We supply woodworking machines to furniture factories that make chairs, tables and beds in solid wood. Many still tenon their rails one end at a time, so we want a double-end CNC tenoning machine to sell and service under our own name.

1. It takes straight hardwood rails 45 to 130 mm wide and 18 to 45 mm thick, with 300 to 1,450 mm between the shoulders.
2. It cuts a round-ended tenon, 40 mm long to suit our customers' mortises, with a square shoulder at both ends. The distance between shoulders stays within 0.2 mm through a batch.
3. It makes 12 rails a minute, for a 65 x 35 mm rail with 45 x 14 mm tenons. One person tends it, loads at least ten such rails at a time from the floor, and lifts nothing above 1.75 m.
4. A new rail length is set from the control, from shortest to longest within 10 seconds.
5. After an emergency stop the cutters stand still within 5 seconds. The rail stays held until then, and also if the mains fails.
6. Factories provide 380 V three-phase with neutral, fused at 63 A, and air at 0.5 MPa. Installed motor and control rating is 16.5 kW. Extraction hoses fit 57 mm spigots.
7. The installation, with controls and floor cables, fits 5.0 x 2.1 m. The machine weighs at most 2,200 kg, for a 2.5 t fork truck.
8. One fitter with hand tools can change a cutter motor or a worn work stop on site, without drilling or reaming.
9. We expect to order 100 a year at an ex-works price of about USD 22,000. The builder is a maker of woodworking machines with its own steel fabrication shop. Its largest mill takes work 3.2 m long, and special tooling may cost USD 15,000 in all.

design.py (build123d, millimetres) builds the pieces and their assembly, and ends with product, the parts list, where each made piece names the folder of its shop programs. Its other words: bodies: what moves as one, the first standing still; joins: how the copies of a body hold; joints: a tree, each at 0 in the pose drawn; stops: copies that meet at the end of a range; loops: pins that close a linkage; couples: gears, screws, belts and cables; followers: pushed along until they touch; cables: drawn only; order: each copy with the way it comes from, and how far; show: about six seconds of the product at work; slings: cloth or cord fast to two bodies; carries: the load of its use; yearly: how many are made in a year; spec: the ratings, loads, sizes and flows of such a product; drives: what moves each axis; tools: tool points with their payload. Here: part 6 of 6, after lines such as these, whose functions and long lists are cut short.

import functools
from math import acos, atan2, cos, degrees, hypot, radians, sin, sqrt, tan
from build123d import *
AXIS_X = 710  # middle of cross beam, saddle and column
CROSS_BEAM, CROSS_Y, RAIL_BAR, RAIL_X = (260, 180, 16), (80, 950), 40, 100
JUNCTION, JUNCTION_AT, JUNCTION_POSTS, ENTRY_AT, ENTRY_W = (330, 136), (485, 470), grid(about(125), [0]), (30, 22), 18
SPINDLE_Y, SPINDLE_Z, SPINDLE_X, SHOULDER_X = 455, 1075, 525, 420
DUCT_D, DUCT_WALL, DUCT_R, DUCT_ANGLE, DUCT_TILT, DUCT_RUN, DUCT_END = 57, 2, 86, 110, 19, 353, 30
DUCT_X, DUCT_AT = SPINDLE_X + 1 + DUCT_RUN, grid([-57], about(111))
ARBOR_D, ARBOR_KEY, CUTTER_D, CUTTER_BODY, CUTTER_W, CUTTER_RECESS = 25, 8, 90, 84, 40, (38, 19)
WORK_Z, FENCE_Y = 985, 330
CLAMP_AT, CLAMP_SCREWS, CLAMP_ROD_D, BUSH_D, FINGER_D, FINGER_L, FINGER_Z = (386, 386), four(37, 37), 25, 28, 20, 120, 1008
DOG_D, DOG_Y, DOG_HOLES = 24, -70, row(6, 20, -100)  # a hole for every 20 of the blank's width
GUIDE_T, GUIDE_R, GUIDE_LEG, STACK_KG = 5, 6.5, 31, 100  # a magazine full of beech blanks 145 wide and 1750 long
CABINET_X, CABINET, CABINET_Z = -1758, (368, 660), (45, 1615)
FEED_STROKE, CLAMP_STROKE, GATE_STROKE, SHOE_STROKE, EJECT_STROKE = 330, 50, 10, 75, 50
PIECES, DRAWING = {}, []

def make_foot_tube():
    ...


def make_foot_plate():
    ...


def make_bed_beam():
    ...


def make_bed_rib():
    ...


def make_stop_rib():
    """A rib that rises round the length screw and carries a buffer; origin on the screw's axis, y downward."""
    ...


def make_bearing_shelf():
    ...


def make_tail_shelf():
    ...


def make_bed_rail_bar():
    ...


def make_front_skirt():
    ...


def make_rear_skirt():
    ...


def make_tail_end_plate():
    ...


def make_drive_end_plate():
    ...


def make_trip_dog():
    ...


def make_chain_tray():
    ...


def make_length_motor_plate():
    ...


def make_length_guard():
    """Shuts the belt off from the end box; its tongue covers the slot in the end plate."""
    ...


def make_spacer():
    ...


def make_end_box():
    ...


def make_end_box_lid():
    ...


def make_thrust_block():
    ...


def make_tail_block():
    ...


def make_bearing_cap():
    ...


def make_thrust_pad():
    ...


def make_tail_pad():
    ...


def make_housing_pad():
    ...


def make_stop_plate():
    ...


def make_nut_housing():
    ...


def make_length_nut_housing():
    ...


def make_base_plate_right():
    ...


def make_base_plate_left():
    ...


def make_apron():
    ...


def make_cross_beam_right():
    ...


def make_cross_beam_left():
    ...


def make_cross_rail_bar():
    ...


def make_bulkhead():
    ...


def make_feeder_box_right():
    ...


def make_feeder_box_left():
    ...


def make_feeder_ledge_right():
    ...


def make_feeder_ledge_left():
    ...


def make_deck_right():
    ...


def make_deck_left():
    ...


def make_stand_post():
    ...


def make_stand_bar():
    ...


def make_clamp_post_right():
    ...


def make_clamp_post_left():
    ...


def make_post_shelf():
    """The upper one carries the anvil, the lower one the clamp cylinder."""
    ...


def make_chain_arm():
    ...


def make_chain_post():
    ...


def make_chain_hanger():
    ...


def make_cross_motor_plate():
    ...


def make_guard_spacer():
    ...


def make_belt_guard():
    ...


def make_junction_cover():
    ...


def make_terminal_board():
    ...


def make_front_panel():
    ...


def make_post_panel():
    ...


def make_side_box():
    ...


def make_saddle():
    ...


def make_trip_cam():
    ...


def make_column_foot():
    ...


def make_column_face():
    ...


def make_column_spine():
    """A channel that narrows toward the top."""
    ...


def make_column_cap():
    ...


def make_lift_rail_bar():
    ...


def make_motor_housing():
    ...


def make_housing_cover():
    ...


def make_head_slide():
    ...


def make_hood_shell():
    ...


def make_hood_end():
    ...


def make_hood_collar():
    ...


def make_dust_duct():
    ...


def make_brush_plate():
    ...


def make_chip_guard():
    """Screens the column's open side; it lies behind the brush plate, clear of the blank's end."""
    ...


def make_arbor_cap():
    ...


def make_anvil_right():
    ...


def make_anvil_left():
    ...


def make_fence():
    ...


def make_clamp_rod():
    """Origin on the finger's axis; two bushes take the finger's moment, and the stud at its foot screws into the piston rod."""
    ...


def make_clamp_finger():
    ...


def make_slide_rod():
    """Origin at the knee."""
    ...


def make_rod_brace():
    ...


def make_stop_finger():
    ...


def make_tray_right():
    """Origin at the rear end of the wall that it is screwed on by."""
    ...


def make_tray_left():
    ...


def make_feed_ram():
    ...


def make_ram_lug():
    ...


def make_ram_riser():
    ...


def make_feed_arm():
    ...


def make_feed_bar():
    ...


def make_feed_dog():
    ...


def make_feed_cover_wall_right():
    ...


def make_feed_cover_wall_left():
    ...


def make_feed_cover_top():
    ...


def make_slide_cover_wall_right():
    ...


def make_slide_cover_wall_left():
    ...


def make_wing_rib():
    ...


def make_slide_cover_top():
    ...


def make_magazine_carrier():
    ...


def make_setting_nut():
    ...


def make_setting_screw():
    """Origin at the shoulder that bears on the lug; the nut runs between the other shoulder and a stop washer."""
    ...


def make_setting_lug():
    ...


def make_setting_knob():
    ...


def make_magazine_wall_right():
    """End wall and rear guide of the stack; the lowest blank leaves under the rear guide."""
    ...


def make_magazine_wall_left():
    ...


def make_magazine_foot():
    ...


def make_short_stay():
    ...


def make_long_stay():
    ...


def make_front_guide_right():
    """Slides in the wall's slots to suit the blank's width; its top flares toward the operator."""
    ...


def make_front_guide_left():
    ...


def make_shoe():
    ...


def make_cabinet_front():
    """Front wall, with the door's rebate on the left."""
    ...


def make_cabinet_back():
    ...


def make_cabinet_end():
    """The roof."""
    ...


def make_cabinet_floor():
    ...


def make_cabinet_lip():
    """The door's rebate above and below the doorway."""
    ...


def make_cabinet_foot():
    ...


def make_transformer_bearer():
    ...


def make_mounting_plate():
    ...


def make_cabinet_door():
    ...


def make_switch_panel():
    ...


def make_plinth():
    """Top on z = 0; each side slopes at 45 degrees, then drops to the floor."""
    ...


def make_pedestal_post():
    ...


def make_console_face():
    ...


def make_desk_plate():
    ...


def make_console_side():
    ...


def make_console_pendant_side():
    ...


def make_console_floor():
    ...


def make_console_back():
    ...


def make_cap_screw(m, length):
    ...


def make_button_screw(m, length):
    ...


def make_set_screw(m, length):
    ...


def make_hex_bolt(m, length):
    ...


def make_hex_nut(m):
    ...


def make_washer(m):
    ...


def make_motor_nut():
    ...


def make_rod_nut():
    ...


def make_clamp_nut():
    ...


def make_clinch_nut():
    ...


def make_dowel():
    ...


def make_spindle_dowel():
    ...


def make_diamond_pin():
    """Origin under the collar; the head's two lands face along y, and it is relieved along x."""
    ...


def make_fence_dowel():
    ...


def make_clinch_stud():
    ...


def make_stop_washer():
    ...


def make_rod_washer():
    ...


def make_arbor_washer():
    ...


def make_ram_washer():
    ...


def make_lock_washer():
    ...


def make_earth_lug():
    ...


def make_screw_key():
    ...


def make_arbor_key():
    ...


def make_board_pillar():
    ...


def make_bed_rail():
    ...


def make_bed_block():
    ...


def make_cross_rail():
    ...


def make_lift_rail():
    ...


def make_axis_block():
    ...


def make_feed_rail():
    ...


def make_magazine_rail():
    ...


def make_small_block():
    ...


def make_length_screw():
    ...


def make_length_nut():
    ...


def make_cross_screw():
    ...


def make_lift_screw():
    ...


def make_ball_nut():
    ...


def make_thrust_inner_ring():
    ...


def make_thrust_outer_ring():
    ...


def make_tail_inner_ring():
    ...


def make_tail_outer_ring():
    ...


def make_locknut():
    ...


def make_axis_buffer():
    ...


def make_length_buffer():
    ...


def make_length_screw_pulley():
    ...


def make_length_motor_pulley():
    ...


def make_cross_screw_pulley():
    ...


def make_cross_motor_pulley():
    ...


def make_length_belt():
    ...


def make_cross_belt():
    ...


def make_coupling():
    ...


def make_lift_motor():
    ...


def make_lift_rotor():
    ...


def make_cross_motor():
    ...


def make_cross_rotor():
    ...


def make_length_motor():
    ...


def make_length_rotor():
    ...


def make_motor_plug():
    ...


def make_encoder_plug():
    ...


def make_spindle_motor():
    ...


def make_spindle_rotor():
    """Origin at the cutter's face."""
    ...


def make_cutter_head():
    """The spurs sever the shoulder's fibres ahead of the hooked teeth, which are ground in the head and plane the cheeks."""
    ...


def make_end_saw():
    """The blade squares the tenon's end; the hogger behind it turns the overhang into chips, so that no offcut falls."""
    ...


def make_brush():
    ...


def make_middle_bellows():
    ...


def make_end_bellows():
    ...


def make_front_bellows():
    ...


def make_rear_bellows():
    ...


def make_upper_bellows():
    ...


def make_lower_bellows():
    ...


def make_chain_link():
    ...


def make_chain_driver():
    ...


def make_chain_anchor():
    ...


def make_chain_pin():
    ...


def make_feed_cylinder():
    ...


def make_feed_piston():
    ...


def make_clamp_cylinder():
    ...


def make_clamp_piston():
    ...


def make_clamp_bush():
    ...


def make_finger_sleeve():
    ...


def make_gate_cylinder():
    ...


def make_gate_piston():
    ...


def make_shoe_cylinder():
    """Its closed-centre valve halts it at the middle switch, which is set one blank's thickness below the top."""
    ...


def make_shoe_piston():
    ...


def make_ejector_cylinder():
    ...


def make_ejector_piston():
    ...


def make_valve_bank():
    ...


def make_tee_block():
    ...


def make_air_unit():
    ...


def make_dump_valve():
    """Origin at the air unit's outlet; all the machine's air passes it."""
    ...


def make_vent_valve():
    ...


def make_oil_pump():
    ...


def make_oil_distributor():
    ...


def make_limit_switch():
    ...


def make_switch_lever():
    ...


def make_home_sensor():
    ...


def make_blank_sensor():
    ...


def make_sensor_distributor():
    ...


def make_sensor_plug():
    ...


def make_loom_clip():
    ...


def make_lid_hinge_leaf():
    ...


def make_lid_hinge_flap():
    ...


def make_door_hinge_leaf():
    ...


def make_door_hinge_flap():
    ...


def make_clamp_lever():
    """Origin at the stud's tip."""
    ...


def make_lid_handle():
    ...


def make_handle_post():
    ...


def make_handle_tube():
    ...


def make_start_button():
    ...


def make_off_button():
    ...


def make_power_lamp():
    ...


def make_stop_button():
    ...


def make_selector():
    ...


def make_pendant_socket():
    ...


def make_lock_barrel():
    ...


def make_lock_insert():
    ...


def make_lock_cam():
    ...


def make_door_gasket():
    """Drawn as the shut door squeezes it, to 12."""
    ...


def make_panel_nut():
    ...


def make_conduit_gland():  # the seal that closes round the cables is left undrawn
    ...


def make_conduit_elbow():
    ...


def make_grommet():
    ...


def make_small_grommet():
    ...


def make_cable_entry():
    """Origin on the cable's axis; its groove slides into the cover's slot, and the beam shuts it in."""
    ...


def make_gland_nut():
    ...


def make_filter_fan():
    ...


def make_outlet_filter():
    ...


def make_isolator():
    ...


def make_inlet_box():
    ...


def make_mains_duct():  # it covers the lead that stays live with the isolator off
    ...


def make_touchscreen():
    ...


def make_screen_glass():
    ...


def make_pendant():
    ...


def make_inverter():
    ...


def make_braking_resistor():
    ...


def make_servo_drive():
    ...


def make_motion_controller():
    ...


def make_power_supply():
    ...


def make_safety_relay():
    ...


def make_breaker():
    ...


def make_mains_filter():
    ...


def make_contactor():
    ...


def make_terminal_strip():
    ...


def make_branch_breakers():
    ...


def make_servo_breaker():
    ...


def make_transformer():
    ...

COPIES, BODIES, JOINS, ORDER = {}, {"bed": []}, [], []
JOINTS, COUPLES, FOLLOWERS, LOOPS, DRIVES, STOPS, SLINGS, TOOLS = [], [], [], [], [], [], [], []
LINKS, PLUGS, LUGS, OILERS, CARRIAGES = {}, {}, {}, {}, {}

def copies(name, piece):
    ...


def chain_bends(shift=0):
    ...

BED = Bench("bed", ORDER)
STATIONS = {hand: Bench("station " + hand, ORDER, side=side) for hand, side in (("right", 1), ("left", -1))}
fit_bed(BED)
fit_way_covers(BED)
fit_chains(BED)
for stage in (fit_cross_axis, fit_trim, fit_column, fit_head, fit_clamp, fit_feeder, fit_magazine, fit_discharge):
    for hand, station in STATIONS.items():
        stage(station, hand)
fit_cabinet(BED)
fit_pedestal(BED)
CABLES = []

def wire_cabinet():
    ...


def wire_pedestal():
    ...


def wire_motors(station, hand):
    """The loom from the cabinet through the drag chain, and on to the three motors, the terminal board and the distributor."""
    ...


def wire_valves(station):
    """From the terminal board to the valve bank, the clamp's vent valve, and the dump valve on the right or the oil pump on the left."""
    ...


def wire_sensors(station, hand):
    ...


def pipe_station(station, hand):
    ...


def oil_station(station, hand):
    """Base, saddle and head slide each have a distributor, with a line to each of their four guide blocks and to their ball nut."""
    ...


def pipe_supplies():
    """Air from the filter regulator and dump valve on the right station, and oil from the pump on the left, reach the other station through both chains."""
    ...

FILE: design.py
SWITCHGEAR = BED.at(Pos(CABINET_X, 0, 0))
ENTRY_X = AXIS_X + CROSS_BEAM[0] / 2 + ENTRY_AT[1]
wire_cabinet()
wire_pedestal()
for hand, station in STATIONS.items():
    wire_motors(station, hand)
    wire_valves(station)
    wire_sensors(station, hand)
    pipe_station(station, hand)
    oil_station(station, hand)
pipe_supplies()


# ================================================================ one working cycle
BLANK, TENON = (65, 35), (45, 14)  # width and thickness
SHOW_LENGTH, SHOW_STEP, SHOW_SPEED = 80, 5, 300


def both(**moves):
    return {f"{name} {hand}": round(value, 1) for name, value in moves.items() for hand in STATIONS}


def at_length(travel):
    """The stations so far apart, with the drag chains rolled to suit."""
    moves = {"length": travel}
    for hand, station in STATIONS.items():
        moves.update({link.body: round(bend - drawn, 4) for link, bend, drawn in zip(LINKS[hand], chain_bends(station.side * travel), chain_bends())})
    return moves


def round_the_tenon():
    """Cross and lift positions of the cutter's path: along the top cheek, round the front end, back along the lower cheek and round the rear end."""
    y, z = FENCE_Y - BLANK[0] / 2 - SPINDLE_Y, WORK_Z + BLANK[1] / 2 - SPINDLE_Z
    r, half = (CUTTER_D + TENON[1]) / 2, (TENON[0] - TENON[1]) / 2
    path = [(y + s * (half + r * sin(radians(a))), z - s * r * cos(radians(a))) for s in (-1, 1) for a in range(0, 181, 20)]
    return path[-1:] + path


def cycle():
    """The shoes rise to the stack, the gates open, and it sinks by one blank. The gates grip the second blank; the lowest is set down, fed, clamped, cut and pushed off."""
    path = [(0, 0), *round_the_tenon(), (0, 0)]
    load = [(0.05, both(gate=1)), (0.4, both(clamp=CLAMP_STROKE, shoe=SHOE_STROKE)), (0.1, both(gate=0)), (0.3, both(shoe=SHOE_STROKE - BLANK[1])),
            (0.1, both(gate=1)), (0.25, both(shoe=0)), (0.8, both(feed=FENCE_Y - BLANK[0] - DOG_Y - DOG_D / 2)),
            (0.2, both(clamp=WORK_Z + BLANK[1] + FINGER_D / 2 + 3 - FINGER_Z)), (0.8, both(feed=0, spindle=720))]
    steps = [{"move": at_length(travel), "seconds": 0.07, "steady": True} for travel in range(SHOW_STEP, SHOW_LENGTH + 1, SHOW_STEP)]
    steps += [{"move": move, "seconds": seconds} for seconds, move in load]
    for k, ((y0, z0), (y, z)) in enumerate(zip(path, path[1:]), 1):
        steps.append({"move": both(cross=y, lift=z, spindle=720 + 160 * k), "seconds": round(hypot(y - y0, z - z0) / SHOW_SPEED, 2), "steady": True})
    return steps + [{"move": both(**move), "seconds": 0.25} for move in ({"clamp": CLAMP_STROKE}, {"ejector": EJECT_STROKE}, {"ejector": 0, "clamp": 0})]


def dust_flow():
    duct = STATIONS["right"].at(Pos(DUCT_X, SPINDLE_Y + DUCT_AT[0][0], SPINDLE_Z + DUCT_AT[0][1]) * Rot(DUCT_TILT, 0, 0))
    end = duct.at(Pos(0, DUCT_R, 0) * Rot(0, 0, DUCT_ANGLE))
    return {"of": "air", "bar": 0.02, "in": duct.point(5 - DUCT_RUN, 0, 0), "out": end.point(DUCT_END - 5, -DUCT_R, 0), "bore": 50}


if __name__ == "__main__":
    assembly = Compound(children=[
        *copies("Foot tube", make_foot_tube()),  # Foot tube
        *copies("Foot plate", make_foot_plate()),  # Foot plate
        *copies("Bed beam", make_bed_beam()),  # Bed beam
        *copies("Bed rib", make_bed_rib()),  # Bed rib
        *copies("Stop rib", make_stop_rib()),  # Stop rib
        *copies("Bearing shelf", make_bearing_shelf()),  # Bearing shelf
        *copies("Tail shelf", make_tail_shelf()),  # Tail shelf
        *copies("Bed rail bar", make_bed_rail_bar()),  # Bed rail bar
        *copies("Front skirt", make_front_skirt()),  # Front skirt
        *copies("Rear skirt", make_rear_skirt()),  # Rear skirt
        *copies("Tail end plate", make_tail_end_plate()),  # Tail end plate
        *copies("Drive end plate", make_drive_end_plate()),  # Drive end plate
        *copies("Trip dog", make_trip_dog()),  # Trip dog
        *copies("Chain tray", make_chain_tray()),  # Chain tray
        *copies("Length motor plate", make_length_motor_plate()),  # Length motor plate
        *copies("Length guard", make_length_guard()),  # Length guard
        *copies("Spacer", make_spacer()),  # Spacer
        *copies("End box", make_end_box()),  # End box
        *copies("End box lid", make_end_box_lid()),  # End box lid
        *copies("Thrust block", make_thrust_block()),  # Thrust block
        *copies("Tail block", make_tail_block()),  # Tail block
        *copies("Bearing cap", make_bearing_cap()),  # Bearing cap
        *copies("Thrust pad", make_thrust_pad()),  # Thrust pad
        *copies("Tail pad", make_tail_pad()),  # Tail pad
        *copies("Housing pad", make_housing_pad()),  # Housing pad
        *copies("Stop plate", make_stop_plate()),  # Stop plate
        *copies("Nut housing", make_nut_housing()),  # Nut housing
        *copies("Length nut housing", make_length_nut_housing()),  # Length nut housing
        *copies("Base plate right", make_base_plate_right()),  # Base plate right
        *copies("Base plate left", make_base_plate_left()),  # Base plate left
        *copies("Apron", make_apron()),  # Apron
        *copies("Cross beam right", make_cross_beam_right()),  # Cross beam right
        *copies("Cross beam left", make_cross_beam_left()),  # Cross beam left
        *copies("Cross rail bar", make_cross_rail_bar()),  # Cross rail bar
        *copies("Bulkhead", make_bulkhead()),  # Bulkhead
        *copies("Feeder box right", make_feeder_box_right()),  # Feeder box right
        *copies("Feeder box left", make_feeder_box_left()),  # Feeder box left
        *copies("Feeder ledge right", make_feeder_ledge_right()),  # Feeder ledge right
        *copies("Feeder ledge left", make_feeder_ledge_left()),  # Feeder ledge left
        *copies("Deck right", make_deck_right()),  # Deck right
        *copies("Deck left", make_deck_left()),  # Deck left

        *copies("Stand post", make_stand_post()),  # Stand post
        *copies("Stand bar", make_stand_bar()),  # Stand bar
        *copies("Clamp post right", make_clamp_post_right()),  # Clamp post right
        *copies("Clamp post left", make_clamp_post_left()),  # Clamp post left
        *copies("Post shelf", make_post_shelf()),  # Post shelf
        *copies("Chain arm", make_chain_arm()),  # Chain arm
        *copies("Chain post", make_chain_post()),  # Chain post
        *copies("Chain hanger", make_chain_hanger()),  # Chain hanger
        *copies("Cross motor plate", make_cross_motor_plate()),  # Cross motor plate
        *copies("Guard spacer", make_guard_spacer()),  # Guard spacer
        *copies("Belt guard", make_belt_guard()),  # Belt guard
        *copies("Junction cover", make_junction_cover()),  # Junction cover
        *copies("Terminal board", make_terminal_board()),  # Terminal board
        *copies("Front panel", make_front_panel()),  # Front panel
        *copies("Post panel", make_post_panel()),  # Post panel
        *copies("Side box", make_side_box()),  # Side box
        *copies("Saddle", make_saddle()),  # Saddle
        *copies("Trip cam", make_trip_cam()),  # Trip cam
        *copies("Column foot", make_column_foot()),  # Column foot
        *copies("Column face", make_column_face()),  # Column face
        *copies("Column spine", make_column_spine()),  # Column spine
        *copies("Column cap", make_column_cap()),  # Column cap
        *copies("Lift rail bar", make_lift_rail_bar()),  # Lift rail bar
        *copies("Motor housing", make_motor_housing()),  # Motor housing
        *copies("Housing cover", make_housing_cover()),  # Housing cover
        *copies("Head slide", make_head_slide()),  # Head slide
        *copies("Hood shell", make_hood_shell()),  # Hood shell
        *copies("Hood end", make_hood_end()),  # Hood end
        *copies("Hood collar", make_hood_collar()),  # Hood collar
        *copies("Dust duct", make_dust_duct()),  # Dust duct
        *copies("Brush plate", make_brush_plate()),  # Brush plate
        *copies("Chip guard", make_chip_guard()),  # Chip guard
        *copies("Arbor cap", make_arbor_cap()),  # Arbor cap
        *copies("Anvil right", make_anvil_right()),  # Anvil right
        *copies("Anvil left", make_anvil_left()),  # Anvil left
        *copies("Fence", make_fence()),  # Fence
        *copies("Clamp rod", make_clamp_rod()),  # Clamp rod
        *copies("Clamp finger", make_clamp_finger()),  # Clamp finger
        *copies("Slide rod", make_slide_rod()),  # Slide rod
        *copies("Rod brace", make_rod_brace()),  # Rod brace
        *copies("Stop finger", make_stop_finger()),  # Stop finger
        *copies("Tray right", make_tray_right()),  # Tray right
        *copies("Tray left", make_tray_left()),  # Tray left
        *copies("Feed ram", make_feed_ram()),  # Feed ram
        *copies("Ram lug", make_ram_lug()),  # Ram lug
        *copies("Ram riser", make_ram_riser()),  # Ram riser
        *copies("Feed arm", make_feed_arm()),  # Feed arm
        *copies("Feed bar", make_feed_bar()),  # Feed bar
        *copies("Feed dog", make_feed_dog()),  # Feed dog
        *copies("Feed cover wall right", make_feed_cover_wall_right()),  # Feed cover wall right
        *copies("Feed cover wall left", make_feed_cover_wall_left()),  # Feed cover wall left
        *copies("Feed cover top", make_feed_cover_top()),  # Feed cover top
        *copies("Slide cover wall right", make_slide_cover_wall_right()),  # Slide cover wall right
        *copies("Slide cover wall left", make_slide_cover_wall_left()),  # Slide cover wall left
        *copies("Wing rib", make_wing_rib()),  # Wing rib
        *copies("Slide cover top", make_slide_cover_top()),  # Slide cover top
        *copies("Magazine carrier", make_magazine_carrier()),  # Magazine carrier
        *copies("Setting nut", make_setting_nut()),  # Setting nut
        *copies("Setting screw", make_setting_screw()),  # Setting screw
        *copies("Setting lug", make_setting_lug()),  # Setting lug
        *copies("Setting knob", make_setting_knob()),  # Setting knob
        *copies("Magazine wall right", make_magazine_wall_right()),  # Magazine wall right
        *copies("Magazine wall left", make_magazine_wall_left()),  # Magazine wall left
        *copies("Magazine foot", make_magazine_foot()),  # Magazine foot
        *copies("Short stay", make_short_stay()),  # Short stay
        *copies("Long stay", make_long_stay()),  # Long stay
        *copies("Front guide right", make_front_guide_right()),  # Front guide right
        *copies("Front guide left", make_front_guide_left()),  # Front guide left
        *copies("Shoe", make_shoe()),  # Shoe
        *copies("Cabinet front", make_cabinet_front()),  # Cabinet front
        *copies("Cabinet back", make_cabinet_back()),  # Cabinet back
        *copies("Cabinet end", make_cabinet_end()),  # Cabinet end
        *copies("Cabinet floor", make_cabinet_floor()),  # Cabinet floor
        *copies("Cabinet lip", make_cabinet_lip()),  # Cabinet lip
        *copies("Cabinet foot", make_cabinet_foot()),  # Cabinet foot
        *copies("Transformer bearer", make_transformer_bearer()),  # Transformer bearer
        *copies("Mounting plate", make_mounting_plate()),  # Mounting plate
        *copies("Cabinet door", make_cabinet_door()),  # Cabinet door
        *copies("Switch panel", make_switch_panel()),  # Switch panel
        *copies("Plinth", make_plinth()),  # Plinth
        *copies("Pedestal post", make_pedestal_post()),  # Pedestal post
        *copies("Console face", make_console_face()),  # Console face
        *copies("Desk plate", make_desk_plate()),  # Desk plate
        *copies("Console side", make_console_side()),  # Console side
        *copies("Console pendant side", make_console_pendant_side()),  # Console pendant side
        *copies("Console floor", make_console_floor()),  # Console floor
        *copies("Console back", make_console_back()),  # Console back
        *copies("Motor nut", make_motor_nut()),  # Motor nut
        *copies("Rod nut", make_rod_nut()),  # Rod nut
        *copies("Clamp nut", make_clamp_nut()),  # Clamp nut
        *copies("Clinch nut", make_clinch_nut()),  # Clinch nut
        *copies("Dowel", make_dowel()),  # Dowel
        *copies("Spindle dowel", make_spindle_dowel()),  # Spindle dowel
        *copies("Diamond pin", make_diamond_pin()),  # Diamond pin
        *copies("Fence dowel", make_fence_dowel()),  # Fence dowel
        *copies("Clinch stud", make_clinch_stud()),  # Clinch stud
        *copies("Stop washer", make_stop_washer()),  # Stop washer
        *copies("Rod washer", make_rod_washer()),  # Rod washer
        *copies("Arbor washer", make_arbor_washer()),  # Arbor washer
        *copies("Ram washer", make_ram_washer()),  # Ram washer
        *copies("Lock washer", make_lock_washer()),  # Lock washer
        *copies("Earth lug", make_earth_lug()),  # Earth lug
        *copies("Screw key", make_screw_key()),  # Screw key
        *copies("Arbor key", make_arbor_key()),  # Arbor key
        *copies("Board pillar", make_board_pillar()),  # Board pillar
        *copies("Bed rail", make_bed_rail()),  # Bed rail
        *copies("Bed block", make_bed_block()),  # Bed block
        *copies("Cross rail", make_cross_rail()),  # Cross rail
        *copies("Lift rail", make_lift_rail()),  # Lift rail
        *copies("Axis block", make_axis_block()),  # Axis block
        *copies("Feed rail", make_feed_rail()),  # Feed rail
        *copies("Magazine rail", make_magazine_rail()),  # Magazine rail
        *copies("Small block", make_small_block()),  # Small block
        *copies("Length screw", make_length_screw()),  # Length screw
        *copies("Length nut", make_length_nut()),  # Length nut
        *copies("Cross screw", make_cross_screw()),  # Cross screw
        *copies("Lift screw", make_lift_screw()),  # Lift screw
        *copies("Ball nut", make_ball_nut()),  # Ball nut
        *copies("Thrust inner ring", make_thrust_inner_ring()),  # Thrust inner ring
        *copies("Thrust outer ring", make_thrust_outer_ring()),  # Thrust outer ring
        *copies("Tail inner ring", make_tail_inner_ring()),  # Tail inner ring
        *copies("Tail outer ring", make_tail_outer_ring()),  # Tail outer ring
        *copies("Locknut", make_locknut()),  # Locknut
        *copies("Axis buffer", make_axis_buffer()),  # Axis buffer
        *copies("Length buffer", make_length_buffer()),  # Length buffer
        *copies("Length screw pulley", make_length_screw_pulley()),  # Length screw pulley
        *copies("Length motor pulley", make_length_motor_pulley()),  # Length motor pulley
        *copies("Cross screw pulley", make_cross_screw_pulley()),  # Cross screw pulley
        *copies("Cross motor pulley", make_cross_motor_pulley()),  # Cross motor pulley
        *copies("Length belt", make_length_belt()),  # Length belt
        *copies("Cross belt", make_cross_belt()),  # Cross belt
        *copies("Coupling", make_coupling()),  # Coupling
        *copies("Lift motor", make_lift_motor()),  # Lift motor
        *copies("Lift rotor", make_lift_rotor()),  # Lift rotor
        *copies("Cross motor", make_cross_motor()),  # Cross motor
        *copies("Cross rotor", make_cross_rotor()),  # Cross rotor
        *copies("Length motor", make_length_motor()),  # Length motor
        *copies("Length rotor", make_length_rotor()),  # Length rotor
        *copies("Motor plug", make_motor_plug()),  # Motor plug
        *copies("Encoder plug", make_encoder_plug()),  # Encoder plug
        *copies("Spindle motor", make_spindle_motor()),  # Spindle motor
        *copies("Spindle rotor", make_spindle_rotor()),  # Spindle rotor
        *copies("Cutter head", make_cutter_head()),  # Cutter head
        *copies("End saw", make_end_saw()),  # End saw
        *copies("Brush", make_brush()),  # Brush
        *copies("Middle bellows", make_middle_bellows()),  # Middle bellows
        *copies("End bellows", make_end_bellows()),  # End bellows
        *copies("Front bellows", make_front_bellows()),  # Front bellows
        *copies("Rear bellows", make_rear_bellows()),  # Rear bellows
        *copies("Upper bellows", make_upper_bellows()),  # Upper bellows
        *copies("Lower bellows", make_lower_bellows()),  # Lower bellows
        *copies("Chain link", make_chain_link()),  # Chain link
        *copies("Chain driver", make_chain_driver()),  # Chain driver
        *copies("Chain anchor", make_chain_anchor()),  # Chain anchor
        *copies("Chain pin", make_chain_pin()),  # Chain pin
        *copies("Feed cylinder", make_feed_cylinder()),  # Feed cylinder
        *copies("Feed piston", make_feed_piston()),  # Feed piston
        *copies("Clamp cylinder", make_clamp_cylinder()),  # Clamp cylinder
        *copies("Clamp piston", make_clamp_piston()),  # Clamp piston
        *copies("Clamp bush", make_clamp_bush()),  # Clamp bush
        *copies("Finger sleeve", make_finger_sleeve()),  # Finger sleeve
        *copies("Gate cylinder", make_gate_cylinder()),  # Gate cylinder
        *copies("Gate piston", make_gate_piston()),  # Gate piston
        *copies("Shoe cylinder", make_shoe_cylinder()),  # Shoe cylinder
        *copies("Shoe piston", make_shoe_piston()),  # Shoe piston
        *copies("Ejector cylinder", make_ejector_cylinder()),  # Ejector cylinder
        *copies("Ejector piston", make_ejector_piston()),  # Ejector piston
        *copies("Valve bank", make_valve_bank()),  # Valve bank
        *copies("Tee block", make_tee_block()),  # Tee block
        *copies("Air unit", make_air_unit()),  # Air unit
        *copies("Dump valve", make_dump_valve()),  # Dump valve
        *copies("Vent valve", make_vent_valve()),  # Vent valve
        *copies("Oil pump", make_oil_pump()),  # Oil pump
        *copies("Oil distributor", make_oil_distributor()),  # Oil distributor
        *copies("Limit switch", make_limit_switch()),  # Limit switch
        *copies("Switch lever", make_switch_lever()),  # Switch lever
        *copies("Home sensor", make_home_sensor()),  # Home sensor
        *copies("Blank sensor", make_blank_sensor()),  # Blank sensor
        *copies("Sensor distributor", make_sensor_distributor()),  # Sensor distributor
        *copies("Sensor plug", make_sensor_plug()),  # Sensor plug
        *copies("Loom clip", make_loom_clip()),  # Loom clip
        *copies("Lid hinge leaf", make_lid_hinge_leaf()),  # Lid hinge leaf
        *copies("Lid hinge flap", make_lid_hinge_flap()),  # Lid hinge flap
        *copies("Door hinge leaf", make_door_hinge_leaf()),  # Door hinge leaf
        *copies("Door hinge flap", make_door_hinge_flap()),  # Door hinge flap
        *copies("Clamp lever", make_clamp_lever()),  # Clamp lever
        *copies("Lid handle", make_lid_handle()),  # Lid handle
        *copies("Handle post", make_handle_post()),  # Handle post
        *copies("Handle tube", make_handle_tube()),  # Handle tube
        *copies("Start button", make_start_button()),  # Start button
        *copies("Off button", make_off_button()),  # Off button
        *copies("Power lamp", make_power_lamp()),  # Power lamp
        *copies("Stop button", make_stop_button()),  # Stop button
        *copies("Selector", make_selector()),  # Selector
        *copies("Pendant socket", make_pendant_socket()),  # Pendant socket
        *copies("Lock barrel", make_lock_barrel()),  # Lock barrel
        *copies("Lock insert", make_lock_insert()),  # Lock insert
        *copies("Lock cam", make_lock_cam()),  # Lock cam
        *copies("Door gasket", make_door_gasket()),  # Door gasket
        *copies("Panel nut", make_panel_nut()),  # Panel nut
        *copies("Conduit gland", make_conduit_gland()),  # Conduit gland
        *copies("Conduit elbow", make_conduit_elbow()),  # Conduit elbow
        *copies("Grommet", make_grommet()),  # Grommet
        *copies("Small grommet", make_small_grommet()),  # Small grommet
        *copies("Cable entry", make_cable_entry()),  # Cable entry
        *copies("Gland nut", make_gland_nut()),  # Gland nut
        *copies("Filter fan", make_filter_fan()),  # Filter fan
        *copies("Outlet filter", make_outlet_filter()),  # Outlet filter
        *copies("Isolator", make_isolator()),  # Isolator
        *copies("Inlet box", make_inlet_box()),  # Inlet box
        *copies("Mains duct", make_mains_duct()),  # Mains duct
        *copies("Touchscreen", make_touchscreen()),  # Touchscreen
        *copies("Screen glass", make_screen_glass()),  # Screen glass
        *copies("Pendant", make_pendant()),  # Pendant
        *copies("Inverter", make_inverter()),  # Inverter
        *copies("Braking resistor", make_braking_resistor()),  # Braking resistor
        *copies("Servo drive", make_servo_drive()),  # Servo drive
        *copies("Motion controller", make_motion_controller()),  # Motion controller
        *copies("Power supply", make_power_supply()),  # Power supply
        *copies("Safety relay", make_safety_relay()),  # Safety relay
        *copies("Breaker", make_breaker()),  # Breaker
        *copies("Mains filter", make_mains_filter()),  # Mains filter
        *copies("Contactor", make_contactor()),  # Contactor
        *copies("Terminal strip", make_terminal_strip()),  # Terminal strip
        *copies("Branch breakers", make_branch_breakers()),  # Branch breakers
        *copies("Servo breaker", make_servo_breaker()),  # Servo breaker
        *copies("Transformer", make_transformer()),  # Transformer
        *copies("Cap screw M8x12", make_cap_screw(8, 12)),  # Cap screw M8x12
        *copies("Button screw M5x12", make_button_screw(5, 12)),  # Button screw M5x12
        *copies("Hex bolt M12x45", make_hex_bolt(12, 45)),  # Hex bolt M12x45
        *copies("Hex nut M12", make_hex_nut(12)),  # Hex nut M12
        *copies("Cap screw M6x12", make_cap_screw(6, 12)),  # Cap screw M6x12
        *copies("Cap screw M8x25", make_cap_screw(8, 25)),  # Cap screw M8x25
        *copies("Cap screw M5x16", make_cap_screw(5, 16)),  # Cap screw M5x16
        *copies("Cap screw M8x35", make_cap_screw(8, 35)),  # Cap screw M8x35
        *copies("Set screw M6x8", make_set_screw(6, 8)),  # Set screw M6x8
        *copies("Cap screw M6x65", make_cap_screw(6, 65)),  # Cap screw M6x65
        *copies("Cap screw M6x55", make_cap_screw(6, 55)),  # Cap screw M6x55
        *copies("Button screw M6x12", make_button_screw(6, 12)),  # Button screw M6x12
        *copies("Button screw M4x8", make_button_screw(4, 8)),  # Button screw M4x8
        *copies("Cap screw M5x25", make_cap_screw(5, 25)),  # Cap screw M5x25
        *copies("Cap screw M10x35", make_cap_screw(10, 35)),  # Cap screw M10x35
        *copies("Cap screw M8x30", make_cap_screw(8, 30)),  # Cap screw M8x30
        *copies("Cap screw M4x35", make_cap_screw(4, 35)),  # Cap screw M4x35
        *copies("Button screw M5x10", make_button_screw(5, 10)),  # Button screw M5x10
        *copies("Cap screw M5x12", make_cap_screw(5, 12)),  # Cap screw M5x12
        *copies("Cap screw M5x45", make_cap_screw(5, 45)),  # Cap screw M5x45
        *copies("Cap screw M4x25", make_cap_screw(4, 25)),  # Cap screw M4x25
        *copies("Cap screw M6x25", make_cap_screw(6, 25)),  # Cap screw M6x25
        *copies("Washer M8", make_washer(8)),  # Washer M8
        *copies("Cap screw M5x20", make_cap_screw(5, 20)),  # Cap screw M5x20
        *copies("Cap screw M4x30", make_cap_screw(4, 30)),  # Cap screw M4x30
        *copies("Cap screw M3x6", make_cap_screw(3, 6)),  # Cap screw M3x6
        *copies("Cap screw M5x50", make_cap_screw(5, 50)),  # Cap screw M5x50
        *copies("Cap screw M12x35", make_cap_screw(12, 35)),  # Cap screw M12x35
        *copies("Cap screw M10x80", make_cap_screw(10, 80)),  # Cap screw M10x80
        *copies("Cap screw M6x30", make_cap_screw(6, 30)),  # Cap screw M6x30
        *copies("Cap screw M10x30", make_cap_screw(10, 30)),  # Cap screw M10x30
        *copies("Cap screw M8x110", make_cap_screw(8, 110)),  # Cap screw M8x110
        *copies("Set screw M8x12", make_set_screw(8, 12)),  # Set screw M8x12
        *copies("Cap screw M10x40", make_cap_screw(10, 40)),  # Cap screw M10x40
        *copies("Cap screw M4x16", make_cap_screw(4, 16)),  # Cap screw M4x16
        *copies("Cap screw M8x16", make_cap_screw(8, 16)),  # Cap screw M8x16
        *copies("Cap screw M5x40", make_cap_screw(5, 40)),  # Cap screw M5x40
        *copies("Cap screw M6x16", make_cap_screw(6, 16)),  # Cap screw M6x16
        *copies("Cap screw M5x30", make_cap_screw(5, 30)),  # Cap screw M5x30
        *copies("Button screw M6x16", make_button_screw(6, 16)),  # Button screw M6x16
        *copies("Cap screw M4x70", make_cap_screw(4, 70)),  # Cap screw M4x70
        *copies("Washer M6", make_washer(6)),  # Washer M6
        *copies("Hex nut M6", make_hex_nut(6)),  # Hex nut M6
        *copies("Set screw M4x5", make_set_screw(4, 5)),  # Set screw M4x5
        *copies("Button screw M4x10", make_button_screw(4, 10)),  # Button screw M4x10
    ])

product = {
    "name": "Double-end CNC tenoning machine",
    "yearly": 100,
    "pieces": PIECES,
    "bodies": BODIES,
    "joins": JOINS,
    "joints": JOINTS,
    "loops": LOOPS,
    "couples": COUPLES,
    "followers": FOLLOWERS,  # the levers of the two trip switches, which their own springs bring back
    "drives": DRIVES,
    "stops": STOPS,
    "slings": SLINGS,
    "tools": TOOLS,
    "carries": [{"on": ["Shoe-1", "Shoe-2"], "newtons": 10 * STACK_KG}],
    "cables": CABLES,
    "order": ORDER,
    "show": cycle(),
    "spec": {"grams": 1980000, "volts": 380, "watts": 16500, "flows": [dust_flow()]},
}
